Hi, I'd like you to design an oil-sealed rotary vane vacuum pump for us. Our customers use one behind turbo pumps and leak detectors, and to empty load locks and drying ovens. They buy it elsewhere today, and we want to ship our own, about 3,000 a year. It should cost us no more than €600 to make, motor included.

On 50 Hz mains it has to displace at least 120 litres a minute and reach 1 Pa on a clean, dry system. The ovens give off water vapour, which it must carry away without spoiling its oil; 10 Pa is good enough while it does that. Otherwise it only sees air and inert gas. It runs all day in rooms of 10 to 35 °C and has to start from cold. If the power fails under vacuum, the oil must not climb into the customer's line. A few sites will want to add an oil heater later, so leave a place for one.

It stands on a shelf under the instrument, so keep it within 550 mm long, 190 wide and 280 high, and under 33 kg with its oil. It gets there by hoist. The vacuum line comes down from above with a KF25 flange, our mist filter screws into a female G1 thread at the exhaust, and power is 230 V single phase from a cord with a C13 connector. The user must be able to see the oil level, and change the oil without opening the pump. Our service people will fit new vanes and seals, but they can't set fine running gaps in the field, so those have to survive the job.

**Design reasoning**

## What the brief comes down to

A four-pole motor turns at about 1,440 rpm on 50 Hz, so 120 L/min needs 83 cm³ a turn. I aim for 95. The load cases are:

- **Gas load.** I allow 0.3 bar of back pressure from a clogged mist filter. Then 0.13 N/mm² on 60 × 60 mm of rotor gives 470 N, or 235 N a journal.
- **Cold start** at 10 °C, with thick oil in the end gaps.
- **Power failure** with the line under vacuum.
- **Hoisting.** 30 kg is about 295 N, and one eye takes it all.

## Fitting pump and motor on the shelf

| Choice | Taken | Weighed against it | Why that loses |
|---|---|---|---|
| Stages | two in series | one | One stage must hold atmosphere against 1 Pa, a ratio of 100,000, across a single oil film |
| Drive | in line, 1,440 rpm | belt, about 500 rpm | The first stage grows from 60 to about 170 mm, and a 157 mm high motor on a 183 mm housing passes 280 mm |
| Speed | four poles | two poles, 2,880 rpm | The vane tips rub at 10.6 m/s instead of 5.3 |
| Exhaust valves | above the sump, in their own oil | under the sump oil | A leaking valve could draw in the whole sump |
| Housing | aluminium | iron | Its 1.35 L of metal weighs 3.6 kg in aluminium and 9.7 in iron, which brings the pump to 36 kg |

Oil case, centre housing and motor therefore lie in line on a steel base. The pumping stack hangs from the housing inside the case.

For the hoist, one M8 eye, good for 140 kg straight up, stands on the housing between inlet and ballast knob, 44 mm behind the case joint and 6 mm off the middle. I put the centre of mass about 40 mm behind that joint with oil and 44 mm without, some 120 mm under the hook, so the pump hangs within about 4° of level. Two eyes at the motor end would stand behind that centre: the pump would hang about 20° nose down, and the slings would pass the switch box's lid by only a few millimetres.

## Two stages on one shaft line

The bores are 70 mm, the rotors nominally 60 mm and set 5 mm above the bores' centre. The vanes slide 10 mm and are 20 mm high, so half stays in the slot. When a vane passes the inlet's edge, the chamber ahead of it measures 1,924 (half bore) + 322 (offset) − 1,414 (half rotor) − 38 (vanes) = 794 mm². Two such chambers, 60 mm long, make 95 cm³ a turn, or 137 L/min. The second stage is 20 mm long, a third of that. When the inlet pressure is high, the first stage releases its surplus through a valve of its own.

Cylinders and plates are cast iron and the rotors steel, so they grow nearly alike. Aluminium cylinders would outgrow the rotor by 60 mm × 12×10⁻⁶ × 60 K = 0.04 mm, which would open the two 0.04 mm end gaps by half.

The journals run directly in honed 18 mm bores in the plates. The cost aim decides this: there are no bushes to buy, press and line up. With about 10 mm of bearing length, 235 N gives 1.3 MPa.

## A gap that survives service

At the top, each rotor clears its bore by 0.045 mm. Dowels that fixed the cylinders would have to hold that through three parts. Instead, the dowels line up only the plates and pass the cylinders with 0.6 mm of play. Each cylinder is pushed against a 0.06 mm feeler on its rotor: the gap plus 0.015 mm of journal play. Two screws then lock it to its end plate. They stay tight when the stack comes apart for vanes and seals.

## Oil that seals, and must stay out of the line

A blade in the end of the second rotor pumps oil through a strainer to a gallery, which feeds all three plates and a jet in each stage. I estimate 0.7 L/min, to be tested. Two like springs of about 1.07 N load two balls. On a 2.5 mm seat that opens the relief valve at 2.2 bar; on a 3 mm seat it opens the backflow valve at 1.5 bar.

At rest the backflow ball, the oil pump's lip seal, an O-ring round the shaft and a shaft seal with two opposed lips shut the bearings off. The exhaust reeds lie on rubber seats at height 46 above the shaft, 15 mm over the upper oil line. The oil on them comes from a tray on the stack: 80 × 2 × 112 mm plus two wells, about 25 cm³. If a reed leaks, no more than that gets in, and beside its vanes the first stage alone has room for (1,021 − 79) mm² × 60 mm, about 56 cm³.

## Water vapour

A hand-set needle valve lets air into the second stage after the vanes have shut it off from suction. With enough air the vapour leaves before it condenses; how much air that takes has to be worked out from the ovens' load and tested. A sprung ball stops gas from blowing back. Closing the knob restores the lowest pressure. If the power fails with the knob open, air flows in at once and can push oil into the line.

## Motor and mains

Against a clogged mist filter, ideal compression takes at most 131 kPa × 2.28 L/s ÷ 2.72 = 110 W; a 400 W motor leaves the rest for friction and oil. A start capacitor gives 2.5 times the rated 2.65 N·m, or 6.6 N·m. I estimate 4.3 N·m at most for cold oil. But the start capacitor drops out before full speed, where the drag is greatest: the motor's maker must state its torque on the run capacitor alone, and that must exceed the drag. The coupling's spider has 1 mm free at each end, so no thrust reaches the rotor's end gaps. Switch, C14 inlet, fuse and capacitors share a box on the motor.

## Pieces, materials, processes

| Piece | Material | Process and what it asks |
|---|---|---|
| Oil case, switch box, lid | aluminium A380 | die cast; draft, even walls, fins along the pull |
| Centre housing | aluminium A356 | sand cast; its coupling room is 122 mm wide behind a 100 mm opening, which needs cores |
| Plates, cylinders | cast iron | sand cast, milled, ground, honed; long drillings |
| Rotors | 42CrMo4 | turned, slotted, nitrided, ground between centres |
| Vanes, oil pump blade | phenolic laminate | milled; vanes with round tips |
| Oil pump body | cast iron | milled from bar, back face ground |
| Inlet pipe, sight ring | aluminium 6061 | turned, milled |
| Drain plug, ballast body; ballast stem | stainless 303; brass | turned |
| Exhaust pipe and cap, fill plug, knob | PA6-GF30 | injection moulded; cored, drafted |
| Base | steel S235 | punched, bent |
| Baffle, valve stops, oil pump cover | steel DC01 | laser cut, bent where needed |
| Reeds; their seats | stainless 301; FKM | stamped; moulded |
| Side covers; heater port cover | aluminium 5052; stainless 304 | laser cut; side covers countersunk |
| Springs | stainless 304 | coiled |

At 3,000 a year a die for the case pays: fins, ribs and bosses come with the casting, and only fitting faces, grooves, holes and threads are cut.

## Bought parts

Motor (standard 14 mm shaft, flange to order), coupling, seals, strainer, sight glass, electrics, eye bolt, feet and fasteners.

## Order of assembly

1. Press the shaft seal into the housing and lay in its O-rings.
2. On the bench, build each stage on its end plate, set the gap, and lock it.
3. Stack first stage, centre plate and second stage on the housing, turning the shaft until the tang enters. Fit valves, baffle and four tie bolts.
4. Add the oil pump, then the case.
5. Add base, coupling, motor, side covers, inlet, ballast valve and eye bolt.
6. Fit and wire the switch box, test the earth, and close the lid.
7. Screw in the exhaust pipe, fill with oil, close the fill plug, run in, and measure pressure.

## Check against the brief

| Target | Verdict |
|---|---|
| 120 L/min | met: 137 displaced |
| 1 Pa dry, 10 Pa with vapour, oil not spoiled by it | to be tested; the buyer must tell us the ovens' vapour load |
| No oil in the line after a power failure | not met for a long one, or with the ballast open, unless someone vents the line; for a short one with it shut volumes suffice, 25 cm³ against 56; valve tightness to be tested |
| Start at 10 °C, run all day at 35 °C | to be tested, once the motor's torque curve is known |
| 550 × 190 × 280 mm | met: 487.5 × 170 × 249 |
| Under 33 kg with oil | met: 29.0 dry, about 29.9 filled; the motor, taken as 11.0, may weigh 3 more |
| Hoist | met: one M8 eye carries the weight almost over the centre of mass, and the pull goes straight up, 55 mm clear of the switch box's lid |
| KF25, G1, C13 cord | met: 40 mm flange, 12 mm of female G1 thread, C14 inlet |
| Place for a heater | met: a covered 14 mm port; a rod through it clears the stack by 3 mm |
| Oil seen and changed from outside | met: glass with two lines, drain and fill plugs |
| Gaps survive service | met: the lock screws stay tight; of the 0.045 mm, journal play and the centre plate's dowels take at most 0.015 each |
| 3,000 a year at €600 | not costed, which must be done before release; plain iron bearings, the die-cast case and bought electrics serve it |

One weak spot, which the model that follows still has, must go before release:

- There is no inlet valve, so the line must be vented for a long stop, or at once if the ballast is open, and after a power failure nobody may be there to do it. The inlet needs a valve that shuts off the line and lets air into the pump when the current stops, and opens only once the pump has drawn that air out again. What drives it, what it costs and where it fits have to be worked out: above the KF25 flange only 280 − 236 = 44 mm are left.

I accept these:

- Some 85 mL of oil stays behind the drain unless the motor end is lifted.
- The G1 thread is cut in a pad and five ribs, so it is interrupted.
- The terminal strip must be lifted to reach one of the switch box's four screws.

design.py (build123d, millimetres) builds the pieces and their assembly, and ends with product, the parts list, where each made piece names the folder of its shop programs. Its other words: bodies: what moves as one, the first standing still; joins: how the copies of a body hold; joints: a tree, each at 0 in the pose drawn; holds_by: the pair that keeps a setting, or hand, or load; stops: copies that meet at the end of a range; followers: pushed along until they touch; springs: their two ends; order: each copy with the way it comes from, and how far; show: about six seconds of the product at work; comes_out: pulls right out; pushed: stays until it is moved on; limbs: a latch, tab or flap that bends as part of its piece; yearly: how many are made in a year; spec: the ratings, loads, sizes and flows of such a product; harnesses: wires and cables with their ends, holds and runs, cut to length; fills: oil, gas, sand, potting or vacuum in a vessel, not drawn. Part 1 of 3:

FILE: design.py
"""Two-stage oil-sealed rotary vane vacuum pump, 135 L/min, with a 400 W motor."""
from functools import cache
from math import copysign, cos, radians, sin, sqrt, tan

from build123d import *


# The shaft lies along x; x = 0 is the joint of oil case and housing. Heights count from the shaft.
AXIS_Z = 104
PITCH = {3: 0.5, 4: 0.7, 5: 0.8, 6: 1, 8: 1.25}
CLEAR = {3: 3.4, 4: 4.5, 5: 5.5, 6: 6.6, 8: 9}
HEAD = {3: 5.5, 4: 7, 5: 8.5, 6: 10, 8: 13}
GLAND = {2: (2.5, 1.55), 2.5: (3, 2)}  # O-ring cord: width and depth of its groove
SMALL_TAP, DEEP_TAP = (4, 7.2), (4, 9.7)  # thread and depth of the blind M4 holes


def square(half_x, half_y, x=0, y=0):
    return [(x + i * half_x, y + j * half_y) for i, j in ((-1, -1), (1, -1), (1, 1), (-1, 1))]


def pair(x, y):
    return [(-x, y), (x, y)]


# Oil case
CASE_L, CASE_W, CASE_H, CASE_R, CASE_Z = 184, 128, 153, 14, 6
CASE_WALL, CASE_DRAFT, CASE_STOCK = 3.5, 0.8, 0.5
FLANGE_T, FLANGE_PAD_T, FLANGE_PAD = 8, 12.5, 24
CASE_SCREWS, CASE_CBORE = square(62.5, 83, y=3), (11, 6)
CASE_SEAL, CASE_SEAL_CORD, SEAL_INSET = (130, 155, 15), 2.5, 3.3  # the mouth lies so far inside the cord, all round
FLANGE_SLOTS, FLANGE_PINS, FLANGE_CORE = ((51, -80, 9), (53, 89.5, 4.5)), pair(65.5, -69.5) + pair(66.5, 80), (4.5, 5.5)  # cored
FIN_PITCH, FIN_Z, FIN_T, FIN_TIP, FIN_SHORT, FIN_SWEEP, FIN_BLEND = 15, -1, (2.2, 5), (74.5, 81), 7, 36, 1.8
GLASS_Z, GLASS_D, GLASS_T, GLASS_GAP, GASKET = 9, 68, 4, 0.4, (60, 1)  # an O-ring seals the glass; the fibre gasket only cushions it
RING_D, RING_T, WINDOW_D, RING_SCREWS, RING_CBORE = 100, 8, 58, square(30.5, 30.5), (7.5, 4.2)
RING_EDGE, LEVEL_LINE, LINE_W = 0.5, 22, 0.8
GLASS_SEAL, GLASS_SEAT = (61, 2.5), 68.5
DRAIN_Z, DRAIN_THREAD, DRAIN_HEAD, DRAIN_SHANK, DRAIN_SLOT = -56, (12, 1), (19, 9.5), 14, (1.5, 2)
DRAIN_RINGS, DRAIN_GROOVE, DRAIN_EDGE = (2, 4, 6), (0.5, 0.9), 1
PLUG_SEAL, PLUG_SEAT = (12, 2), (17.2, 1.5)  # under drain plug and ballast body
PORT, PORT_D, PORT_SEAL = (-43, -51), 14, (17, 2)  # heater port behind the round cover
NOTCH_R, NOTCH_DEPTH, COVER_D, COVER_T, COVER_SCREWS = 20, 9, 37, 3, [(-10.5, 10.5), (10.5, -10.5)]
EXHAUST_X, EXHAUST_Z, EXHAUST_SPOT, G1 = -128, 80, 60, (33.25, 2.309)
EXHAUST_PAD, EXHAUST_RIBS, EXHAUST_DEPTH, EXHAUST_LEAD = (46, 7.5), (6.5, 9), 15, (33.3, 2.4)  # under a plain mouth, 12 of thread in a pad and five ribs
PIPE_D, PIPE_H, PIPE_BORE, PIPE_SHANK = 35, 18, 26, 12
PIPE_SEAL, PIPE_GROOVE = (30, 1.5), (31, 2.5)
CAP_D, CAP_H, CAP_DOME, CAP_WALL, CAP_LAP = 53, 10, 4, 2.5, 6
FILL_X, FILL_Z, FILL_BOSS, FILL_RECESS, FILL_THREAD = -36, 85, (56, 4.5), 43, (24, 1.5)
FILL_HEAD, FILL_SHANK, FILL_SEAL, FILL_NECK, FILL_BORE = (34, 4), 7, (27, 3), 2.55, 18.5

# Centre housing
BODY_L, BODY_W, BODY_TOP, BODY_BOTTOM, LEDGE_X, LEDGE_Z = 86, 141, 94, -89, 57, 73
BODY_STOCK, SAND_DRAFT = 2.5, 1.5
PAD_L, PAD_Y, PAD_Z, PAD_SLOPE = 68, 78.5, (-49, 40), 7
FOOT_Y, FOOT_H, RECESS_X, RECESS_DEPTH = 81, 15, (12, 79), 10
VENT_X, VENT_W, VENT_Z, VENT_DEPTH = 76.5, 5, [(-44, -8.5), (1.5, 38)], 16  # milled with round ends
PLATE_SIZE, PLATE_T, PLATE_R, PLATE_PITCH, PLATE_SINK = (66, 87), 2.5, 3, 76, 6.8
PLATE_X, PLATE_Z = PAD_L / 2, sum(PAD_Z) / 2  # a like cover lies on the far side
CHAMBER_D, CHAMBER_X, ACCESS_X, ACCESS_Z = 122, (44, 80), (22, 60), (-30, 26)  # cored
HOLLOW_W, HOLLOW_X, HOLLOW_Z, HUB_ROOM = 38, (14, 52), (-76, 74), 48  # cored
MOTOR_BOLTS, WASHER = square(55, 55), (6.4, 12, 1.6)
SPIGOT_D, SEAL_SIZE, SEAL_DEPTH, SEAL_SHOULDER, SEAL_LEAD, SHAFT_RING = 100, (18, 30, 8), 9, 24, 0.8, (36, 2)
WEEP, WEEP_D, HOUSING_FIT = (33, 0), 6, 0.1  # oil that passes the seal drips out through the base; the dowels leave room for heat
EYE, EYE_TURN, EYE_TAP = (44, 6), 75, (8, 14)  # nearly over the centre of mass; it can be turned in beside inlet and knob
BASE_BOLTS, BASE_TAP = square(27, 33, x=BODY_L / 2), (8, 15.5)
CASE_TAP, TIE_TAP, MOTOR_TAP, PLATE_TAP, BALLAST_TAP = (6, 11.2), (6, 14.2), (6, 13), (3, 6.5), (12, 15.6, 1)
TOP_X = 27
INLET_FOOT, INLET_FOOT_T, INLET_FOOT_R, INLET_H, INLET_TUBE, INLET_BORE, INLET_EDGE = 47, 8, 5, 38, 28, 20, 1
INLET_SCREWS, INLET_TAP, INLET_SEAL = square(19, 19), (4, 9.2), (27, 2.5)
KF_D, KF_RIM, KF_ANGLE, KF_RECESS, KF_DEPTH = 40, 3, 15, 26.2, 2.5  # KF25, ISO 2861
SCREEN_D, SCREEN_T, RISER_D, RISER_DEPTH = 24, 0.5, 16, 58

# Gas ballast valve; heights from the top of the housing
BALLAST_THREAD, BALLAST_SHANK, COLLAR, COLLAR_FLATS, COLLAR_EDGE = (12, 1), 14, (21, 8), 19, 0.5
NECK_D, NECK_TOP, NECK_SEAL, NECK_SEAL_Z = 12, 16, (9, 2), 13
STEM_THREAD, STEM_HOLE, STEM_WAIST, STEM_RELIEF, STEM_TOP = (6, 0.75), 5.3, 4, 4.8, 21.5
NEEDLE_SEAT_Z, SEAT_D, AIR_HOLE, AIR_HOLE_Z, STEM_TAP_Z = -1, 3, 1.5, 3.5, 6
AIR_BALL, AIR_BALL_ROOM, AIR_BALL_LEAD, AIR_BALL_SEAT_Z, AIR_SPRING, AIR_POCKET = 6, 7.5, 1, -4, (5.4, 0.35, 15), 6
AIR_BALL_Z = AIR_BALL_SEAT_Z - sqrt(AIR_BALL**2 - SEAT_D**2) / 2
AIR_SPRING_Z = AIR_BALL_Z - sqrt(AIR_BALL**2 - (AIR_SPRING[0] - 2 * AIR_SPRING[1]) ** 2) / 2 - AIR_SPRING[2]
KNOB_D, KNOB_H, KNOB_Z, KNOB_WALL, KNOB_FLUTES = 28, 15, 9, 2.5, 8

# Pumping stack; places are (y, height). The first stage traps 95 cm3 a turn
BORE_D, ROTOR_D, OFFSET, SEAL_GAP, END_GAP = 70, 60, 5, 0.045, 0.04
END_PLATE_T, FIRST_L, CENTRE_T, SECOND_L = 12, 60, 32, 20
STACK_W, STACK_TOP, STACK_BOTTOM, STACK_R, STACK_STOCK = 98, 53, -49, (8, 30), 2.5
# The dowels line up the three plates only, and pass the cylinders freely. Each cylinder is pushed against
# a 0.06 feeler on its rotor (the sealing gap and the journal's play), and locked to its end plate by two screws.
TIE_BOLTS, DOWELS, DOWEL_D, DOWEL_FIT, DOWEL_PLAY, DOWEL_OUT = pair(42, 14) + pair(29, -39), pair(40.5, -21), 8, 0.015, 0.6, 8
LOCK_SCREWS, LOCK_CBORE = [(-42, -3), (42, 28)], (8, 4.5)
BEARING_D, JOURNAL_D, DRIVE_D = 18, 17.97, 13.98  # nitrided journals run in bores that are honed in the iron plates
INLET, INLET_D, INLET_MOUTH, INLET_RING = (-34, 40), 14, (-25, 18), (17, 2)
OUTLET_Y, OUTLET_D, TRANSFER_W, TRANSFER_DEPTH, TRANSFER_MOUTH = 15, 8, 12, 12, (15, 26)
AIR, AIR_D, AIR_RING, AIR_MOUTH, AIR_GROOVE = (34, 42), 4, (9, 2), (31, 10), (1.5, 1)
WELL_W, WELL_FLOOR, WELL_END, LEAF_SCREW_Y, LEAF_W, LEAF_T = 14, 46, 20, -17, 12, 0.3
VALVE_SEAT, SEAT_PROUD = (12, 6), 0.2
OUTLET_LEAD, OIL_TRAY = ((OUTLET_Y, 29), (22, 22), 6, 8), (80, 2)
STOP_T, STOP_FLAT, STOP_RISE = 2, 9, 5
SLOT_W, SLOT_FLOOR, VANE_T, VANE_H, VANE_TIP_R = 8, 9.5, 7.94, 20, 10
VANE_L = {FIRST_L: 59.84, SECOND_L: 19.92}  # hot laminate grows 0.08 and 0.03 more than the iron
POCKET_D, POCKET_DEPTH, SPRING_HOLE, SPRING_PITCH, VANE_PIN = 4.5, 9, 5, 30, (3, 45)
VANE_SPRING = (4.2, 0.5, BORE_D - 2 * (VANE_H - POCKET_DEPTH))
TANG_W, TANG_L, TANG_PLAY, TANG_D, FIRST_STUB, RELIEF, CENTRE_HOLE = 6, 5, 0.06, 16, 20, (2, 0.3), 3.4
SEAL_LAND_X, SHAFT_END_X, KEY, KEY_DEPTH = 13, 42, (5, 14), 3
HUB_D, HUB_L, JAW_L, JAW_PLAY, MOTOR_SHAFT_L = 40, 18, 14, 1, 30
BAFFLE_T, BAFFLE_W, BAFFLE_Z, BAFFLE_L, BAFFLE_LEG, BAFFLE_ARCH = 1.5, 102, 58.5, 100, 6, (70, 44, 4)
BAFFLE_POST = 9  # from the centre plate's front face
REAR_X = -END_PLATE_T
FIRST_X = REAR_X - FIRST_L
CENTRE_X = FIRST_X - CENTRE_T
SECOND_X = CENTRE_X - SECOND_L
FRONT_X = SECOND_X - END_PLATE_T

# Oil circuit: strainer, pump (0.7 L/min), relief valve (2.2 bar), backflow valve (1.5 bar), then a gallery along the stack
# to all three bearings and to a jet in each stage. At rest the valve and the pump's seal shut the sump off from all of these
GALLERY, GALLERY_D, GALLERY_PLUG, GALLERY_TAP, OIL_ENTRY, TANG_ROOM_Z = (42, 0), 4, (5, 5), (5, 5.7), (24, 0), 14.5
JET, FIRST_JET, SECOND_JET = (32.5, 0), 0.4, 0.6  # 0.06 and 0.2 L/min, into chambers that the vanes have cut off from suction
OILER_W, OILER_Z, OILER_T, OILER_R, OILER_COVER_T = 68, (-28, 32), 16, 6, 3
OILER_SCREWS, OILER_DOWELS, OILER_DOWEL = square(20, 22, x=-7, y=2), [(0, -21), (0, 21)], (4, 12)
OILER_SEAL, OILER_SEAL_DEPTH, OILER_THROAT = (18, 30, 7), 7.5, 18.07
OILER_OVAL, OILER_OFFSET, OILER_DEPTH, BLADE = (21.24, 21), 1.45, 5, (20.9, 4)  # the oval leaves the blade 0.1 at every angle
OIL_PORT, OIL_PORT_SIZE, OIL_GROOVE, OIL_HOLE = (9, 3), (4, 3), (3, 1.5), 3
OIL_INTAKE, OIL_BEND, STRAINER_TAP = (-12, -17), (-17, OIL_PORT[1]), (8, 8)
OIL_DELIVERY, OIL_OUTLET, OIL_SPILL = (OIL_ENTRY[0], OIL_PORT[1]), (OIL_ENTRY[0], 12), [(OIL_ENTRY[0], -9), (37, -22)]
OIL_BALL, OIL_PLUG, OIL_WASHER, OIL_SPRING_WIRE = 5, (8, 10), (8.2, 11.4, 1), (4.6, 0.35)
BACKFLOW_ROOM, RELIEF_ROOM = 5.6, 6.8  # wide round the relief ball, so that cold oil passes without dragging it open
BACKFLOW_SEAT, RELIEF_SEAT = (3, 7), (2.5, -1)  # diameter and height; like springs press on both
BACKFLOW_Z = BACKFLOW_SEAT[1] + sqrt(OIL_BALL**2 - BACKFLOW_SEAT[0] ** 2) / 2
RELIEF_Z = RELIEF_SEAT[1] - sqrt(OIL_BALL**2 - RELIEF_SEAT[0] ** 2) / 2
ON_BALL = sqrt(OIL_BALL**2 - (OIL_SPRING_WIRE[0] - 2 * OIL_SPRING_WIRE[1]) ** 2) / 2
OIL_SPRING = (*OIL_SPRING_WIRE, OILER_Z[1] + OIL_WASHER[2] - OIL_PLUG[1] - BACKFLOW_Z - ON_BALL)

# Motor, from its flange face
MOTOR_R, MOTOR_FLANGE_T, MOTOR_L, MOTOR_FIN_R, MOTOR_FIN_PITCH, MOTOR_PAD_Z = 68, 12, 146, 78, 12, 89
COWL_X, COWL_R, COWL_END_R, COWL_SCREW_X, RIB_ANGLE = (135, 177, 208), 85, 76.5, 143, 29

# Switch box, from the middle of its underside
BOX_X, BOX_SIZE, BOX_R, BOX_WALL, BOX_DRAFT = 194, (184, 131, 50.5), 6, 2.5, 1.5
LID_SIZE, LID_SCREWS = (189.6, 136.6, 8.5), square(85.5, 60)
BOX_SCREWS, LEAD_X, LEAD_D, BOSS_D, BOSS_TOP = square(23, 26, x=-28), -28, 16, 9, 14  # the bosses are tall enough to be drilled beside the walls
BOSS_CORE = (3.2, 7.5)  # a tapered lead for the tap drill is cast in each
STRIP_SCREWS, CAPACITOR_SCREWS, FUSE_SCREW, EARTH_SCREWS = [(-74, 31), (-20, 31)], [(53, 52), (70, -39)], (-35, -51), [(38, -46), (-77, -22)]
MOUNTS, MOUNT_REACH, MOUNT_H = [((-20, -22), 90), ((-72, 8), 180), ((-3, 47), 180), ((-51, -7), 33)], 9, 4  # tie mounts: the screw, and the way to the bridge
GROMMET, LEAD_WELL = (12, 19, 2), (26, 10)  # bore, outside and lip; the motor's leads rise through it from a well in the pad
BOX_COLLAR = (20, 25.7, 3, 0.3)  # inside, outside, height and taper; it centres the box in that well
TAB, SMALL_TAB = (0.8, 6.3, 8), (0.8, 4.8, 7)  # quick-connect tabs, IEC 61210
EARTH_WASHER, LUG_T, LUG_WASHER = (4.3, 8, 0.5), 0.8, (4.3, 9, 0.8)  # toothed washer, ring terminal and plain washer, from the boss up
SWITCH_AT, SWITCH_CUT, MAINS_AT, MAINS_CUT, MAINS_PITCH = (-59, 23.5), (22, 30), (-2.5, 23), (27.5, 20), 40
BOX_HOLES, BOX_HOLE_D, CUT_R = [(75, 42), (56, 8)], 3, 2

# Base
BASE_X, BASE_L, BASE_W, BASE_T, BASE_LIP, BASE_CORNER = 39.5, 300, 170, 2.5, 12.5, 5
BEADS, BEAD, FEET, RUBBER_D = pair(130, 0), (18, 92, 8.5, 1.2), square(130, 68, x=-4), 26
BASE_Z = AXIS_Z + BODY_BOTTOM

ABOVE = (Align.CENTER, Align.CENTER, Align.MIN)
BELOW = (Align.CENTER, Align.CENTER, Align.MAX)


def across(x):
    """The plane across the shaft at x; its places are (y, height)."""
    return Plane.YZ.offset(x)


def bore(plane, spots, d, depth):
    """Holes that go in against the plane's normal, or along it if depth is negative."""
    with Locations(plane), Locations(*spots):
        Cylinder(d / 2, abs(depth), align=BELOW if depth > 0 else ABOVE, mode=Mode.SUBTRACT)


def tap_drill(d, depth, pitch=None):
    """Diameter and depth of the drilled hole under a thread."""
    pitch = pitch or PITCH[d]
    return round(d - pitch + 0.01, 1), depth + 1.7 * pitch * (1 if depth > 0 else -1)


def tapped(plane, spots, d, depth, pitch=None):
    bore(plane, spots, d, depth)
    bore(plane, spots, *tap_drill(d, depth, pitch))


def gland(plane, spot, ring, depth):
    """The face groove of an O-ring (bore, cord); depth as for bore()."""
    mean, width = sum(ring) / 2, GLAND[ring[1]][0]
    with BuildSketch(plane) as outline, Locations(spot):
        Circle(mean + width / 2)
        Circle(mean - width / 2, mode=Mode.SUBTRACT)
    extrude(outline.sketch, -depth, dir=plane.z_dir, mode=Mode.SUBTRACT)


def channel(plane, start, end, width, depth):
    """A milled slot between two centres; depth as for bore()."""
    with BuildSketch(plane) as outline:
        with BuildLine(mode=Mode.PRIVATE) as path:
            Line(start, end)
        SlotArc(path.wire(), width)
    extrude(outline.sketch, -depth, dir=plane.z_dir, mode=Mode.SUBTRACT)


def seal_seat(plane, d, depth):
    """The seat of a shaft seal, against the plane's normal, with a lead-in of 30 degrees."""
    bore(plane, [(0, 0)], d, depth)
    with Locations(plane):
        Cone(d / 2, d / 2 + SEAL_LEAD * tan(radians(30)), SEAL_LEAD, align=BELOW, mode=Mode.SUBTRACT)


def boss(plane, spots, d, height, draft=3):
    """Round bosses of diameter d at their top."""
    with Locations(plane), Locations(*spots):
        Cone(d / 2 + height * tan(radians(draft)), d / 2, height, align=ABOVE)


def turned(points):
    """A body of revolution about z from (radius, z) corners."""
    with BuildPart() as body:
        with BuildSketch(Plane.XZ):
            Polygon(*points, align=None)
        revolve(axis=Axis.Z)
    return body.part


def relieved(thread, length):
    """Corners of a male thread below z = 0, with its chamfer and relief."""
    r, pitch = thread[0] / 2, thread[1]
    root = r - 0.75 * pitch
    return [(root, -length), (r, -length + 0.75 * pitch), (r, -2 * pitch), (root, -2 * pitch), (root, 0)]


# ---------------------------------------------------------------- oil case

@cache
def case_room():
    """The inside of the oil case, less the pads and bosses that stand into it."""
    front = across(CASE_WALL - CASE_L)
    with BuildPart() as pads:
        boss(front, [(0, GLASS_Z)], RING_D + 2 * CASE_WALL, RING_T + 0.5)
        boss(front, [(y, z + GLASS_Z) for y, z in RING_SCREWS], 9, RING_T + 8)
        boss(front, [(0, DRAIN_Z)], 22, DRAIN_SHANK + 1 - CASE_WALL)
        boss(front, [(PORT[0] + y, PORT[1] + z) for y, z in COVER_SCREWS], 7, NOTCH_DEPTH + 7)
        with BuildSketch(front), Locations((PORT[0] - 20, PORT[1] - 20)):
            RectangleRounded(2 * NOTCH_R + 48, 2 * NOTCH_R + 48, NOTCH_R + 4)
        extrude(amount=NOTCH_DEPTH + 1, taper=3)
        with BuildSketch(front), Locations((0, EXHAUST_Z)):
            RectangleRounded(EXHAUST_PAD[0], 2 * EXHAUST_PAD[1], 4)
        extrude(amount=CASE_L + EXHAUST_X + 19, taper=CASE_DRAFT)
        with BuildSketch(front), Locations((0, EXHAUST_Z)), GridLocations(EXHAUST_RIBS[1], 0, 5, 1):
            RectangleRounded(EXHAUST_RIBS[0], 2 * EXHAUST_DEPTH, 1.5)
        extrude(amount=CASE_L + EXHAUST_X + 18, taper=0.55)
    with BuildPart() as room:
        with BuildSketch(across(CASE_STOCK)), Locations((0, CASE_Z)):
            RectangleRounded(CASE_W - 2 * CASE_WALL, CASE_H - 2 * CASE_WALL, CASE_R - CASE_WALL)
        extrude(amount=CASE_WALL - CASE_L - CASE_STOCK, taper=CASE_DRAFT)
        fillet(room.faces().sort_by(Axis.X)[0].edges(), 1.5)
        with BuildSketch(across(CASE_STOCK)), Locations((0, CASE_Z)):  # wider inside the flange, to keep it thin
            RectangleRounded(*[v - k * SEAL_INSET for v, k in zip(CASE_SEAL, (2, 2, 1))])
        extrude(amount=-FLANGE_T - 2, taper=1.5)
        add(pads.part, mode=Mode.SUBTRACT)
        with Locations(front), Locations((0, DRAIN_Z)):
            Cone(3.9, 4.9, DRAIN_SHANK, align=ABOVE)
    return room.part


def flange_cores():
    """Pockets in the joint face, outside the seal, that thin the flange along its top and bottom and near its corners."""
    with BuildPart() as cores:
        with BuildSketch(across(CASE_STOCK)):
            for y, z, width in FLANGE_SLOTS:
                with Locations((0, z)):
                    SlotCenterToCenter(2 * y, width)
            with Locations(*FLANGE_PINS):
                Circle(FLANGE_CORE[0] / 2)
        extrude(amount=-FLANGE_CORE[1], taper=4.5)
    return cores.part


def fin(z, short, start):
    """A fin on both sides of the case: it thickens toward the flange, its roots are blended into the wall, and its front is swept back."""
    with BuildPart() as blade:
        for x, t, tip in zip((start, CASE_STOCK), FIN_T, FIN_TIP):
            with BuildSketch(across(x)), Locations((0, z)):
                SlotOverall(2 * (tip - short), t)
        loft(ruled=True)
        for x, t in zip((start, CASE_STOCK), FIN_T):
            wall, flank = CASE_W / 2 + (x - CASE_STOCK) * tan(radians(CASE_DRAFT)) - 0.1, t / 2 - 0.1
            with BuildSketch(across(x).shift_origin((x, 0, z))):
                Rectangle(2 * (wall + FIN_BLEND), 2 * (flank + FIN_BLEND))
                with Locations(*square(wall + FIN_BLEND, flank + FIN_BLEND)):
                    Circle(FIN_BLEND - 0.02, mode=Mode.SUBTRACT)
        loft(ruled=True)
        root, run = CASE_W / 2 - 3, 30 * tan(radians(FIN_SWEEP))
        with BuildSketch():
            Polygon((start, root), (start, -root), (start + run, -root - 30), (5, -root - 30), (5, root + 30), (start + run, root + 30), align=None)
        extrude(amount=CASE_H, both=True, mode=Mode.INTERSECT)
    return blade.part


@cache
def case_casting():
    """The oil case as it leaves the die."""
    joint, front = across(CASE_STOCK), across(-CASE_L)
    roof = Plane(origin=(0, 0, CASE_Z + CASE_H / 2 - 1), x_dir=(1, 0, tan(radians(CASE_DRAFT))), z_dir=(-tan(radians(CASE_DRAFT)), 0, 1))
    flange_h, flange_z = BODY_TOP - BODY_BOTTOM - 1, (BODY_TOP + BODY_BOTTOM + 1) / 2
    with BuildPart() as flange:
        with BuildSketch(joint), Locations((0, flange_z)):
            RectangleRounded(BODY_W, flange_h, 2)
        extrude(amount=-FLANGE_PAD_T - CASE_STOCK, taper=1.5)
        with BuildSketch(across(-FLANGE_T)), Locations((0, flange_z)):
            Rectangle(BODY_W - 2 * FLANGE_PAD, 2 * flange_h)
        extrude(amount=-FLANGE_PAD_T, taper=-5, mode=Mode.SUBTRACT)
    with BuildPart() as fill_boss:
        with BuildSketch(roof):
            with Locations((FILL_X, 0)):
                Circle(FILL_BOSS[0] / 2)
            half = FILL_BOSS[0] / 2
            Polygon((FILL_X, half), (FILL_X, -half), (-1, -half - 1), (-1, half + 1), align=None)
        extrude(amount=FILL_BOSS[1] + 1)
        fillet(fill_boss.faces().sort_by(Axis.Z)[-1].edges(), 1.5)
    with BuildPart() as case:
        with BuildSketch(joint), Locations((0, CASE_Z)):
            RectangleRounded(CASE_W, CASE_H, CASE_R)
        extrude(amount=-CASE_L - CASE_STOCK, taper=CASE_DRAFT)
        fillet(case.faces().sort_by(Axis.X)[0].edges(), 2.5)
        add([flange.part, fill_boss.part])
        add([fin(FIN_Z + k * FIN_PITCH, FIN_SHORT * (abs(k) == 3), 3 - CASE_L + (NOTCH_DEPTH + 1) * (k == -3)) for k in range(-3, 4)])
        with BuildSketch(front), Locations((PORT[0] - 20, PORT[1] - 20)):
            RectangleRounded(2 * NOTCH_R + 40, 2 * NOTCH_R + 40, NOTCH_R)
        extrude(amount=NOTCH_DEPTH - CASE_STOCK, taper=3, mode=Mode.SUBTRACT)
        with BuildSketch(front), Locations((0, GLASS_Z)):
            Circle(RING_D / 2 + 0.9)
        extrude(amount=RING_T - CASE_STOCK, taper=3.5, mode=Mode.SUBTRACT)
        with BuildSketch(across(RING_T - CASE_L - CASE_STOCK)), Locations((0, GLASS_Z)):
            Circle(WINDOW_D / 2 - 1)
        extrude(amount=6, taper=5, mode=Mode.SUBTRACT)
        with BuildSketch(across(-FLANGE_PAD_T)), Locations(*CASE_SCREWS):
            Circle(CASE_CBORE[0] / 2 + 0.4)
        extrude(amount=CASE_CBORE[1], taper=4, mode=Mode.SUBTRACT)
        add([case_room(), flange_cores()], mode=Mode.SUBTRACT)
    return case.part


def case_seal_path():
    return (Pos(0, CASE_Z) * RectangleRounded(*CASE_SEAL)).wire()


def make_oil_case():
    floor, notch, front = across(RING_T - CASE_L), across(NOTCH_DEPTH - CASE_L), across(-CASE_L)
    width, depth = GLAND[CASE_SEAL_CORD]
    with BuildPart() as case:
        add(case_casting())
        split(bisect_by=across(0), keep=Keep.BOTTOM)
        with BuildSketch(across(0)), Locations((0, CASE_Z)):  # seal groove
            RectangleRounded(CASE_SEAL[0] + width, CASE_SEAL[1] + width, CASE_SEAL[2] + width / 2)
            RectangleRounded(CASE_SEAL[0] - width, CASE_SEAL[1] - width, CASE_SEAL[2] - width / 2, mode=Mode.SUBTRACT)
        extrude(amount=-depth, mode=Mode.SUBTRACT)
        bore(across(0), CASE_SCREWS, CLEAR[6], FLANGE_PAD_T)
        bore(floor, [(0, GLASS_Z)], RING_D + 0.6, RING_T)
        gland(floor, (0, GLASS_Z), GLASS_SEAL, GLASS_GAP - GLAND[GLASS_SEAL[1]][1])
        tapped(floor, [(y, z + GLASS_Z) for y, z in RING_SCREWS], SMALL_TAP[0], -SMALL_TAP[1])
        bore(front, [(0, DRAIN_Z)], DRAIN_THREAD[0], -DRAIN_SHANK - 2)
        bore(front, [(0, DRAIN_Z)], PLUG_SEAT[0], -PLUG_SEAT[1])
        bore(notch, [PORT], COVER_D + 1, 1)
        bore(notch, [PORT], PORT_D, -8)
        gland(notch, PORT, PORT_SEAL, -GLAND[PORT_SEAL[1]][1])
        tapped(notch, [(PORT[0] + y, PORT[1] + z) for y, z in COVER_SCREWS], PLATE_TAP[0], -PLATE_TAP[1])
        for x, z, spot, d in ((EXHAUST_X, EXHAUST_Z, EXHAUST_SPOT, G1[0]), (FILL_X, FILL_Z, FILL_RECESS, FILL_THREAD[0])):
            bore(Plane.XY.offset(z), [(x, 0)], spot, -5)
            bore(Plane.XY.offset(z), [(x, 0)], d, EXHAUST_DEPTH + 1)
        bore(Plane.XY.offset(EXHAUST_Z), [(EXHAUST_X, 0)], *EXHAUST_LEAD)
    return case.part


def make_sight_ring():
    """z = 0 is the outer face. The two lines mark the highest and lowest oil level."""
    with BuildPart() as ring:
        Cylinder(RING_D / 2, RING_T, align=ABOVE)
        bore(Plane.XY, [(0, 0)], WINDOW_D, -RING_T)
        chamfer(ring.faces().sort_by(Axis.Z)[0].edges(), RING_EDGE)
        bore(Plane.XY.offset(RING_T), [(0, 0)], GLASS_SEAT, GLASS_T + GASKET[1] + GLASS_GAP)
        bore(Plane.XY, RING_SCREWS, CLEAR[4], -RING_T)
        bore(Plane.XY, RING_SCREWS, RING_CBORE[0], -RING_CBORE[1])
        with BuildSketch(Plane.YZ), Locations(*pair(LEVEL_LINE, 0)):
            RegularPolygon(LINE_W / 2, 4)
        extrude(amount=RING_D, both=True, mode=Mode.SUBTRACT)
    return ring.part


def make_drain_plug():
    r, h = DRAIN_HEAD[0] / 2, DRAIN_HEAD[1]
    with BuildPart() as plug:
        add(turned([(0, -DRAIN_SHANK), *relieved(DRAIN_THREAD, DRAIN_SHANK), (r, 0), (r, h - DRAIN_EDGE), (r - DRAIN_EDGE, h), (0, h)]))
        with BuildSketch(Plane.XZ), Locations(*[(r, z) for z in DRAIN_RINGS]):
            Rectangle(2 * DRAIN_GROOVE[0], DRAIN_GROOVE[1])
        revolve(axis=Axis.Z, mode=Mode.SUBTRACT)
        with Locations((0, 0, h)):
            Box(3 * r, *DRAIN_SLOT, align=BELOW, mode=Mode.SUBTRACT)
    return plug.part


def make_port_cover():
    with BuildPart() as cover:
        with BuildSketch():
            Circle(COVER_D / 2)
            with Locations(*COVER_SCREWS):
                Circle(CLEAR[3] / 2, mode=Mode.SUBTRACT)
        extrude(amount=COVER_T)
    return cover.part


def pipe_room():
    with BuildPart() as room:
        with BuildSketch(Plane.XY.offset(-PIPE_SHANK)):
            Circle(PIPE_BORE / 2)
        extrude(amount=PIPE_H + PIPE_SHANK, taper=0.6)
    return room.part


def make_exhaust_pipe():
    """The G1 thread lies below z = 0. An O-ring in its relief seals in the mouth of the port."""
    with BuildPart() as pipe:
        Cylinder(PIPE_GROOVE[0] / 2, PIPE_GROOVE[1], align=BELOW)
        with Locations((0, 0, -PIPE_GROOVE[1])):
            Cylinder(G1[0] / 2, PIPE_SHANK - PIPE_GROOVE[1], align=BELOW)
        with BuildSketch():
            Circle(PIPE_D / 2)
            with PolarLocations(PIPE_D / 2, 4, start_angle=45):
                Circle(1)
        extrude(amount=PIPE_H, taper=1)
        add(pipe_room(), mode=Mode.SUBTRACT)
    return pipe.part


def dome(r, h, rise, draft=1):
    """A drafted cylinder with a domed top and a rounded shoulder."""
    top = r - h * tan(radians(draft))
    with BuildPart() as body:
        with BuildSketch(Plane.XZ) as section:
            with BuildLine():
                Polyline((0, h + rise), (0, 0), (r, 0), (top, h))
                TangentArc((0, h + rise), (top, h), tangent=(1, 0))
            make_face()
            fillet(section.vertices().sort_by_distance((top, h, 0))[0], 1)
        revolve(axis=Axis.Z)
    return body.part


def cap_room():
    """Under the cap, six ribs stand on the pipe and centre it."""
    neck = PIPE_D / 2 - (PIPE_H - CAP_LAP) * tan(radians(1)) + 0.1
    with BuildPart() as ribs:
        with BuildSketch(Plane.XY.offset(CAP_H + CAP_DOME)), PolarLocations(CAP_D / 2 - 4, 6, start_angle=15):
            Rectangle(18, 2)
        extrude(amount=1 - CAP_H - CAP_DOME, taper=1)
        Cone(neck, neck - CAP_LAP * tan(radians(1)), CAP_LAP, align=ABOVE, mode=Mode.SUBTRACT)
    with BuildPart() as room:
        add(dome(CAP_D / 2 - CAP_WALL - 0.5, CAP_H - 2, CAP_DOME - 0.5))
        add(ribs.part, mode=Mode.SUBTRACT)
    return room.part


def make_exhaust_cap():
    with BuildPart() as cap:
        add(dome(CAP_D / 2, CAP_H, CAP_DOME))
        with BuildSketch(), PolarLocations(CAP_D / 2 + 19, 4):
            Circle(20)
        extrude(amount=CAP_H + CAP_DOME, taper=-1, mode=Mode.SUBTRACT)
        add(cap_room(), mode=Mode.SUBTRACT)
    return cap.part


def fill_plug_room():
    top, r = FILL_NECK + FILL_HEAD[1] - 2, FILL_BORE / 2
    return turned([(0, -FILL_SHANK), (r, -FILL_SHANK), (r - 0.2, top - 1), (r - 1.2, top), (0, top)])


def make_fill_plug():
    """Its soft O-ring lies round the neck, which is the stop: 15% of squeeze takes 50 N, or 0.2 N m at the rim."""
    with BuildPart() as plug:
        with Locations((0, 0, FILL_NECK)):
            add(dome(FILL_HEAD[0] / 2, FILL_HEAD[1], 0.8))
        Cylinder(FILL_SEAL[0] / 2, FILL_NECK, align=ABOVE)
        Cylinder(FILL_THREAD[0] / 2, FILL_SHANK, align=BELOW)
        add(fill_plug_room(), mode=Mode.SUBTRACT)
    return plug.part


# ---------------------------------------------------------------- centre housing

def housing_outline(stock=0):
    """Side view of the housing, as (x, height)."""
    x0, x1, z0, z1 = -stock, BODY_L + stock, BODY_BOTTOM - stock, BODY_TOP + stock
    return [(x0, z0), (x1, z0), (x1, LEDGE_Z + stock), (LEDGE_X + stock, LEDGE_Z + stock), (LEDGE_X + stock, z1), (x0, z1)]


@cache
def housing_outside():
    """The casting's outside, with stock on its ends, top and bottom. It parts at y = 0."""
    side, draft = Plane.XZ.offset(BODY_W / 2), tan(radians(SAND_DRAFT))
    pad_h, foot_h = PAD_Y - BODY_W / 2, FOOT_Y - BODY_W / 2
    with BuildPart() as body:
        for plane, stock in ((Plane.XZ, BODY_STOCK + draft * BODY_W / 2), (side, BODY_STOCK)):
            with BuildSketch(plane):
                Polygon(*housing_outline(stock), align=None)
        loft(ruled=True)
        for plane, grow, slope in ((side, 0, PAD_SLOPE), (side.offset(pad_h), -draft * pad_h, 0)):
            with BuildSketch(plane), Locations((-BODY_STOCK - grow, PAD_Z[0] - grow)):
                Rectangle(PAD_L + BODY_STOCK + 2 * grow, PAD_Z[1] - PAD_Z[0] + slope + grow, align=Align.MIN)
        loft(ruled=True)
        with BuildSketch(side), Locations((-BODY_STOCK, BODY_BOTTOM - BODY_STOCK)):
            Rectangle(BODY_L + 2 * BODY_STOCK, FOOT_H + BODY_STOCK, align=Align.MIN)
        extrude(amount=foot_h, taper=SAND_DRAFT)
        with BuildSketch(side), Locations((sum(RECESS_X) / 2, (BODY_BOTTOM + FOOT_H + PAD_Z[0]) / 2)):
            RectangleRounded(RECESS_X[1] - RECESS_X[0], PAD_Z[0] - BODY_BOTTOM - FOOT_H - 1, 4)
        extrude(amount=-RECESS_DEPTH, taper=2, mode=Mode.SUBTRACT)
        mirror(about=Plane.XZ)
    return body.part


@cache
def housing_core(prints=0):
    """The room for the coupling, open to the motor and to both side covers."""
    with BuildPart() as core:
        with Locations(across(CHAMBER_X[0])):
            Cylinder(CHAMBER_D / 2, CHAMBER_X[1] - CHAMBER_X[0], align=ABOVE)
        fillet(core.edges().filter_by(GeomType.CIRCLE), 3)
        with Locations(across(CHAMBER_X[0])):
            Cylinder(SPIGOT_D / 2 - BODY_STOCK, BODY_L + 5 + prints - CHAMBER_X[0], align=ABOVE)
        with Locations(across(HOLLOW_X[0] + 5)):
            Cylinder(HUB_ROOM / 2, CHAMBER_X[0] - HOLLOW_X[0], align=ABOVE)
        with BuildSketch(Plane.XZ), Locations((sum(ACCESS_X) / 2, sum(ACCESS_Z) / 2)):
            RectangleRounded(ACCESS_X[1] - ACCESS_X[0], ACCESS_Z[1] - ACCESS_Z[0], 6)
        extrude(amount=PAD_Y + prints, both=True)
        with BuildPart() as hollow:
            with Locations((sum(HOLLOW_X) / 2, 0, sum(HOLLOW_Z) / 2)):
                Box(HOLLOW_X[1] - HOLLOW_X[0], HOLLOW_W, HOLLOW_Z[1] - HOLLOW_Z[0])
            fillet(hollow.edges(), 5)
    return core.part


INLET_TOP, BALLAST_TOP = (TOP_X, INLET[0]), (TOP_X, AIR[0])
PLATE_SCREWS = [(PLATE_X, PLATE_Z + k * PLATE_PITCH / 2) for k in (-1, 1)]


def make_housing():
    front, rear, top = across(0), across(BODY_L), Plane.XY.offset(BODY_TOP)
    with BuildPart() as body:
        add(housing_outside())
        add(housing_core(), mode=Mode.SUBTRACT)
        with BuildSketch(Plane.XZ):
            Polygon(*housing_outline(), align=None)
        extrude(amount=BODY_W, both=True, mode=Mode.INTERSECT)
        # Toward the oil case
        tapped(front, CASE_SCREWS, CASE_TAP[0], -CASE_TAP[1])
        tapped(front, TIE_BOLTS, TIE_TAP[0], -TIE_TAP[1])
        bore(front, DOWELS, DOWEL_D + HOUSING_FIT, -DOWEL_OUT - 2)
        seal_seat(Plane(front.origin, front.x_dir, -front.z_dir), SEAL_SIZE[1], SEAL_DEPTH)
        bore(front, [(0, 0)], SEAL_SHOULDER, -HOLLOW_X[0])
        gland(front, (0, 0), SHAFT_RING, -GLAND[SHAFT_RING[1]][1])
        for spot, d, ring in ((INLET, INLET_D, INLET_RING), (AIR, AIR_D, AIR_RING)):
            bore(front, [spot], d, -TOP_X - 3)
            gland(front, spot, ring, -GLAND[ring[1]][1])
        # Toward the motor and the base
        bore(rear, [(0, 0)], SPIGOT_D, BODY_L - CHAMBER_X[1])
        tapped(rear, MOTOR_BOLTS, *MOTOR_TAP)
        tapped(Plane.XY.offset(BODY_BOTTOM), BASE_BOLTS, BASE_TAP[0], -BASE_TAP[1])
        bore(Plane.XY.offset(BODY_BOTTOM), [WEEP], WEEP_D, BODY_BOTTOM - HOLLOW_Z[0] - 1)
        # Inlet, ballast and eye bolt
        bore(top, [INLET_TOP], RISER_D, RISER_DEPTH)
        bore(top, [INLET_TOP], SCREEN_D + 0.5, SCREEN_T + 0.1)
        gland(top, INLET_TOP, INLET_SEAL, GLAND[INLET_SEAL[1]][1])
        tapped(top, [(TOP_X + x, INLET[0] + y) for x, y in INLET_SCREWS], *INLET_TAP)
        bore(top, [BALLAST_TOP], *PLUG_SEAT)
        tapped(top, [BALLAST_TOP], *BALLAST_TAP)
        bore(top, [BALLAST_TOP], AIR_POCKET, -AIR_SPRING_Z)
        bore(top, [BALLAST_TOP], AIR_D, BODY_TOP - AIR[1])
        tapped(top, [EYE], *EYE_TAP)
        # Cover screws and vents on both sides
        for side in (1, -1):
            tapped(Plane.XZ.offset(side * PAD_Y), PLATE_SCREWS, PLATE_TAP[0], side * PLATE_TAP[1])
            for low, high in VENT_Z:
                channel(Plane.XZ.offset(side * BODY_W / 2), (VENT_X, low), (VENT_X, high), VENT_W, side * VENT_DEPTH)
    return body.part


def make_side_cover():
    with BuildPart() as cover:
        with BuildSketch():
            RectangleRounded(*PLATE_SIZE, PLATE_R)
        extrude(amount=PLATE_T)
        with Locations((0, 0, PLATE_T)), GridLocations(0, PLATE_PITCH, 1, 2):
            CounterSinkHole(CLEAR[3] / 2, PLATE_SINK / 2, counter_sink_angle=90)
    return cover.part


KF_ROOT = INLET_H - KF_RIM - (KF_D - INLET_TUBE) / 2 * tan(radians(KF_ANGLE))


def make_inlet_pipe():
    tube, rim = INLET_TUBE / 2, KF_D / 2
    with BuildPart() as pipe:
        with BuildSketch():
            RectangleRounded(INLET_FOOT, INLET_FOOT, INLET_FOOT_R)
        extrude(amount=INLET_FOOT_T)
        add(turned([(0, INLET_FOOT_T), (tube + INLET_EDGE, INLET_FOOT_T), (tube, INLET_FOOT_T + INLET_EDGE), (tube, KF_ROOT), (rim, INLET_H - KF_RIM), (rim, INLET_H), (0, INLET_H)]))
        bore(Plane.XY.offset(INLET_H), [(0, 0)], KF_RECESS, KF_DEPTH)
        bore(Plane.XY, [(0, 0)], INLET_BORE, -INLET_H)
        bore(Plane.XY, INLET_SCREWS, CLEAR[4], -INLET_FOOT_T)
    return pipe.part


NECK_GROOVE = (NECK_SEAL_Z - GLAND[2][0] / 2, NECK_SEAL_Z + GLAND[2][0] / 2)


def make_ballast_body():
    """Air enters by the cross hole, passes the needle's seat and then the ball's."""
    r, neck, root, top = COLLAR[0] / 2, NECK_D / 2, NECK_SEAL[0] / 2, Plane.XY.offset(NECK_TOP)
    with BuildPart() as body:
        add(turned([(0, -BALLAST_SHANK), *relieved(BALLAST_THREAD, BALLAST_SHANK), (r, 0), (r, COLLAR[1] - COLLAR_EDGE), (r - COLLAR_EDGE, COLLAR[1]), (neck, COLLAR[1]),
                    (neck, NECK_GROOVE[0]), (root, NECK_GROOVE[0]), (root, NECK_GROOVE[1]), (neck, NECK_GROOVE[1]), (neck, NECK_TOP), (0, NECK_TOP)]))
        Box(2 * r, COLLAR_FLATS, 3 * NECK_TOP, mode=Mode.INTERSECT)
        bore(top, [(0, 0)], STEM_THREAD[0], NECK_TOP - STEM_TAP_Z)
        bore(top, [(0, 0)], STEM_HOLE, NECK_TOP - NEEDLE_SEAT_Z)
        bore(top, [(0, 0)], SEAT_D, NECK_TOP + BALLAST_SHANK)
        bore(Plane.XY.offset(AIR_BALL_SEAT_Z), [(0, 0)], AIR_BALL_ROOM, BALLAST_SHANK)
        with Locations((0, 0, -BALLAST_SHANK)):  # it gathers the ball as the body is screwed in
            Cone(AIR_BALL_ROOM / 2 + AIR_BALL_LEAD, AIR_BALL_ROOM / 2, AIR_BALL_LEAD, align=ABOVE, mode=Mode.SUBTRACT)
        bore(Plane.XZ, [(0, AIR_HOLE_Z)], AIR_HOLE, -r)
    return body.part


def stem_outline():
    """A 60 degree needle, a waist, the thread and the knurled end."""
    r, waist, relief, slope = STEM_THREAD[0] / 2, STEM_WAIST / 2, STEM_RELIEF / 2, 1 / tan(radians(30))
    tip, start = NEEDLE_SEAT_Z - 0.5 * slope, STEM_TAP_Z + 1.5
    return [(SEAT_D / 2 - 0.5, tip), (waist, NEEDLE_SEAT_Z + (waist - SEAT_D / 2) * slope), (waist, start), (r, start + 1), (r, NECK_TOP - 1.5),
            (relief, NECK_TOP - 1.5), (relief, NECK_TOP + 1), (r, NECK_TOP + 1), (r, STEM_TOP - 0.4), (r - 0.4, STEM_TOP)]


def make_ballast_stem():
    outline = stem_outline()
    return turned([(0, outline[0][1]), *outline, (0, STEM_TOP)])


def knob_room():
    """Two rings of air round the stem's boss. The wall between them rubs on the O-ring of the valve's neck."""
    top, outer, hub, hole, low = STEM_TOP - KNOB_Z, KNOB_D / 2 - KNOB_WALL, NECK_D / 2 + 0.2, STEM_THREAD[0] / 2, NECK_TOP + 1.5 - KNOB_Z
    return [turned([(hub + 2, 0), (outer, 0), (outer - 0.2, top), (hub + 2.2, top)]),
            turned([(0, 0), (hub, 0), (hub - 0.12, top), (hole + 1.6, top), (hole + 1.5, low), (0, low)])]


def knob_insert():
    return Pos(0, 0, -KNOB_Z) * make_ballast_stem()


def make_ballast_knob():
    """Moulded over the stem's diamond knurl."""
    with BuildPart() as knob:
        add(dome(KNOB_D / 2, KNOB_H - 0.8, 0.8))
        with BuildSketch(), PolarLocations(KNOB_D / 2 + 2, KNOB_FLUTES):
            Circle(3)
        extrude(amount=KNOB_H, taper=-1, mode=Mode.SUBTRACT)
        add([*knob_room(), knob_insert()], mode=Mode.SUBTRACT)
    return knob.part


# ---------------------------------------------------------------- pumping stack
# Each piece has the shaft on its z axis, z = 0 at its face toward the sight glass.

TRAY_FLOOR = STACK_TOP - OIL_TRAY[1]


def level(height, z):
    """A plane that looks up, with its origin over the shaft at z."""
    return Plane(origin=(0, height, z), x_dir=(1, 0, 0), z_dir=(0, 1, 0))


def stack_casting(t):
    """The cast outline that plates and cylinders share, with stock on both faces and the top; it parts half way."""
    with BuildPart() as casting:
        with BuildSketch(Plane.XY.offset(t / 2)) as outline:
            with Locations((0, (STACK_TOP + STACK_BOTTOM + STACK_STOCK) / 2)):
                Rectangle(STACK_W, STACK_TOP - STACK_BOTTOM + STACK_STOCK)
            fillet(outline.vertices().group_by(Axis.Y)[-1], STACK_R[0])
            fillet(outline.vertices().group_by(Axis.Y)[0], STACK_R[1])
        extrude(amount=t / 2 + STACK_STOCK, taper=1.2)
        mirror(about=Plane.XY.offset(t / 2))
    return casting.part


def stack_blank(t):
    with BuildPart() as blank:
        add(stack_casting(t))
        Box(2 * STACK_W, 2 * STACK_TOP, t, align=ABOVE, mode=Mode.INTERSECT)
    return blank.part


def cut_oil_tray(t):
    """Exhaust oil runs along the top of the stack: it covers both valves, and overflows down the sides."""
    with Locations((0, STACK_TOP, 0)):
        Box(OIL_TRAY[0], 2 * OIL_TRAY[1], t, align=ABOVE, mode=Mode.SUBTRACT)


def plate(t, feed, dowel):
    """A cross hole at z = feed, plugged at its mouth, joins the oil gallery to the bearing."""
    side = Plane.YZ.offset(STACK_W / 2)
    with BuildPart() as part:
        add(stack_blank(t))
        bore(Plane.XY, [(0, 0)], BEARING_D, -t)
        bore(Plane.XY, TIE_BOLTS, CLEAR[6], -t)
        bore(Plane.XY, DOWELS, dowel, -t)
        bore(side, [(GALLERY[1], feed)], tap_drill(*GALLERY_TAP)[0], STACK_W / 2)
        bore(side, [(GALLERY[1], feed)], *GALLERY_TAP)
    return part.part


def end_plate(inner, jet):
    """inner: the z of its face toward the cylinder. The gallery ends in it, and its jet oils that stage."""
    face, back, way = Plane.XY.offset(inner), Plane.XY.offset(END_PLATE_T - inner), 1 if inner else -1
    with BuildPart() as part:
        add(plate(END_PLATE_T, END_PLATE_T / 2, DOWEL_D - DOWEL_FIT))
        bore(face, [GALLERY], GALLERY_D, way * (END_PLATE_T / 2 + 1))
        bore(face, [JET], jet, way * END_PLATE_T / 2)
        bore(face, LOCK_SCREWS, CLEAR[4], way * END_PLATE_T)
        bore(back, LOCK_SCREWS, LOCK_CBORE[0], -way * LOCK_CBORE[1])
    return part.part


def make_rear_plate():
    """The first stage's oil gives up its air toward the second stage before the vanes carry it round to the inlet."""
    with BuildPart() as part:
        add(end_plate(0, FIRST_JET))
        bore(Plane.XY, [INLET], INLET_D, -END_PLATE_T)
        bore(Plane.XY, [AIR], AIR_D, -END_PLATE_T)
    return part.part

def make_centre_plate():
    """Its groove leads the gas over the top, from the first stage's outlet to the second's inlet.
    Oil enters round the tang, between the journals of the two rotors."""
    rear = Plane.XY.offset(CENTRE_T)
    with BuildPart() as part:
        add(plate(CENTRE_T, TANG_ROOM_Z, DOWEL_D + DOWEL_FIT))
        bore(rear, [INLET], INLET_D, CENTRE_T)
        bore(rear, [AIR], AIR_D, CENTRE_T)
        bore(rear, [GALLERY], GALLERY_D, CENTRE_T)
        channel(rear, INLET, (OUTLET_Y, INLET[1]), TRANSFER_W, TRANSFER_DEPTH)
        cut_oil_tray(CENTRE_T)
        tapped(level(TRAY_FLOOR, BAFFLE_POST), [(0, 0)], *DEEP_TAP)
    return part.part


def make_front_plate():
    with BuildPart() as part:
        add(end_plate(END_PLATE_T, SECOND_JET))
        bore(Plane.XY, [OIL_ENTRY], OIL_HOLE, -END_PLATE_T / 2)
        tapped(Plane.XY, OILER_SCREWS, SMALL_TAP[0], -SMALL_TAP[1])
        bore(Plane.XY, OILER_DOWELS, OILER_DOWEL[0] - 0.01, -OILER_DOWEL[1] / 2 - 1)
        bore(Plane.XY, OILER_DOWELS, OILER_DOWEL[0] - 0.2, -OILER_DOWEL[1] / 2 - 2)
    return part.part


def inlet_depth(length):
    return 0.4 * length


def cylinder(length):
    """The valve lies in a well on top, above the sump, so that a stopped pump can draw no more than the tray holds."""
    floor = level(WELL_FLOOR, length / 2)
    with BuildPart() as part:
        add(stack_blank(length))
        bore(Plane.XY, [(0, -OFFSET)], BORE_D, -length)
        bore(Plane.XY, TIE_BOLTS, CLEAR[6], -length)
        bore(Plane.XY, DOWELS, DOWEL_D + DOWEL_PLAY, -length)
        bore(Plane.XY, [GALLERY], GALLERY_D, -length)
        channel(Plane.XY.offset(length), INLET, INLET_MOUTH, INLET_D, inlet_depth(length))
        channel(floor, (LEAF_SCREW_Y, 0), (WELL_END, 0), WELL_W, -10)
        bore(floor, [(OUTLET_Y, 0)], OUTLET_D, ROTOR_D / 2)
        bore(floor, [(OUTLET_Y, 0)], VALVE_SEAT[0], VALVE_SEAT[1] - SEAT_PROUD)
        tapped(floor, [(LEAF_SCREW_Y, 0)], *SMALL_TAP)
        cut_oil_tray(length)
    return part.part


def make_first_cylinder():
    with BuildPart() as part:
        add(cylinder(FIRST_L))
        bore(Plane.XY, [AIR], AIR_D, -FIRST_L)
        channel(Plane.XY, (OUTLET_Y, INLET[1]), TRANSFER_MOUTH, TRANSFER_W, -TRANSFER_DEPTH)
        tapped(Plane.XY.offset(FIRST_L), LOCK_SCREWS, *DEEP_TAP)
    return part.part


def make_second_cylinder():
    """Ballast air enters where the chamber is already cut off from suction, by a fine groove that keeps the gas out of its passage.
    A notch leads the gas to the outlet."""
    with BuildPart() as part:
        add(cylinder(SECOND_L))
        channel(Plane.XY.offset(SECOND_L), AIR, AIR_MOUTH, *AIR_GROOVE)
        channel(Plane.XY, *OUTLET_LEAD[:3], -OUTLET_LEAD[3])
        tapped(Plane.XY, LOCK_SCREWS, DEEP_TAP[0], -DEEP_TAP[1])
    return part.part


def spring_places(length):
    return [length / 2 + k * SPRING_PITCH / 2 for k in ((-1, 1) if length == FIRST_L else (0,))]


FIRST_ENDS = (-FIRST_STUB, SHAFT_END_X - FIRST_X)
SECOND_ENDS = (0.1 - END_PLATE_T - OILER_T, SECOND_L + CENTRE_T - FIRST_STUB + TANG_L - 0.3)
KEY_Z = FIRST_ENDS[1] - HUB_L / 2
# Each end from its face to the journal. Fork and tang are necked, clear of the centre bearing; a cone leads the shaft seal on
NECK = [(TANG_D / 2 - 0.3, 0), (TANG_D / 2, 0.3), (TANG_D / 2, TANG_L), (JOURNAL_D / 2, TANG_L + 1)]
FIRST_NOSE, SECOND_TAIL = [(r, FIRST_ENDS[0] + z) for r, z in NECK], [(r, SECOND_ENDS[1] - z) for r, z in NECK]
FIRST_TAIL = [(DRIVE_D / 2 - 0.5, FIRST_ENDS[1]), (DRIVE_D / 2, FIRST_ENDS[1] - 0.5), (DRIVE_D / 2, SEAL_LAND_X - FIRST_X + 5), (JOURNAL_D / 2, SEAL_LAND_X - FIRST_X)]
SECOND_NOSE = [(JOURNAL_D / 2 - 0.3, SECOND_ENDS[0]), (JOURNAL_D / 2, SECOND_ENDS[0] + 0.3)]
CENTRE_DEPTH = CENTRE_HOLE / 2 / tan(radians(30))


def rotor_outline(length, nose, tail):
    """The corners that are ground, from the front face to the rear one."""
    journal, relief, body = JOURNAL_D / 2, JOURNAL_D / 2 - RELIEF[1], ROTOR_D / 2 - SEAL_GAP
    z0, z1 = END_GAP, length - END_GAP
    return [*nose, (journal, z0 - RELIEF[0]), (relief, z0 - RELIEF[0]), (relief, z0), (body, z0),
            (body, z1), (relief, z1), (relief, z1 + RELIEF[0]), (journal, z1 + RELIEF[0]), *tail[::-1]]


def rotor_blank(length, nose, tail, slot):
    """With a centre hole at each end; the front one lies in the floor of a slot of that depth."""
    r, front, rear = CENTRE_HOLE / 2, nose[0][1], tail[0][1]
    return turned([(0, front + slot + CENTRE_DEPTH), (r, front + slot), (r, front), *rotor_outline(length, nose, tail), (r, rear), (0, rear - CENTRE_DEPTH)])


def cut_vane_slots(length):
    with Locations(*[(0, side * (SLOT_FLOOR + ROTOR_D / 2), length / 2) for side in (1, -1)]):
        Box(SLOT_W, ROTOR_D, length, mode=Mode.SUBTRACT)
    bore(Plane.XZ.offset(ROTOR_D / 2), [(0, z) for z in spring_places(length)], SPRING_HOLE, ROTOR_D)


def make_first_rotor():
    with BuildPart() as rotor:
        add(rotor_blank(FIRST_L, FIRST_NOSE, FIRST_TAIL, TANG_L))
        cut_vane_slots(FIRST_L)
        with Locations((0, 0, FIRST_ENDS[0])):
            Box(TANG_W, ROTOR_D, TANG_L, align=ABOVE, mode=Mode.SUBTRACT)
        half = (KEY[1] - KEY[0]) / 2
        channel(Plane.YZ.offset(KEY_DEPTH - DRIVE_D / 2), (0, KEY_Z - half), (0, KEY_Z + half), KEY[0], KEY[0])
    return rotor.part
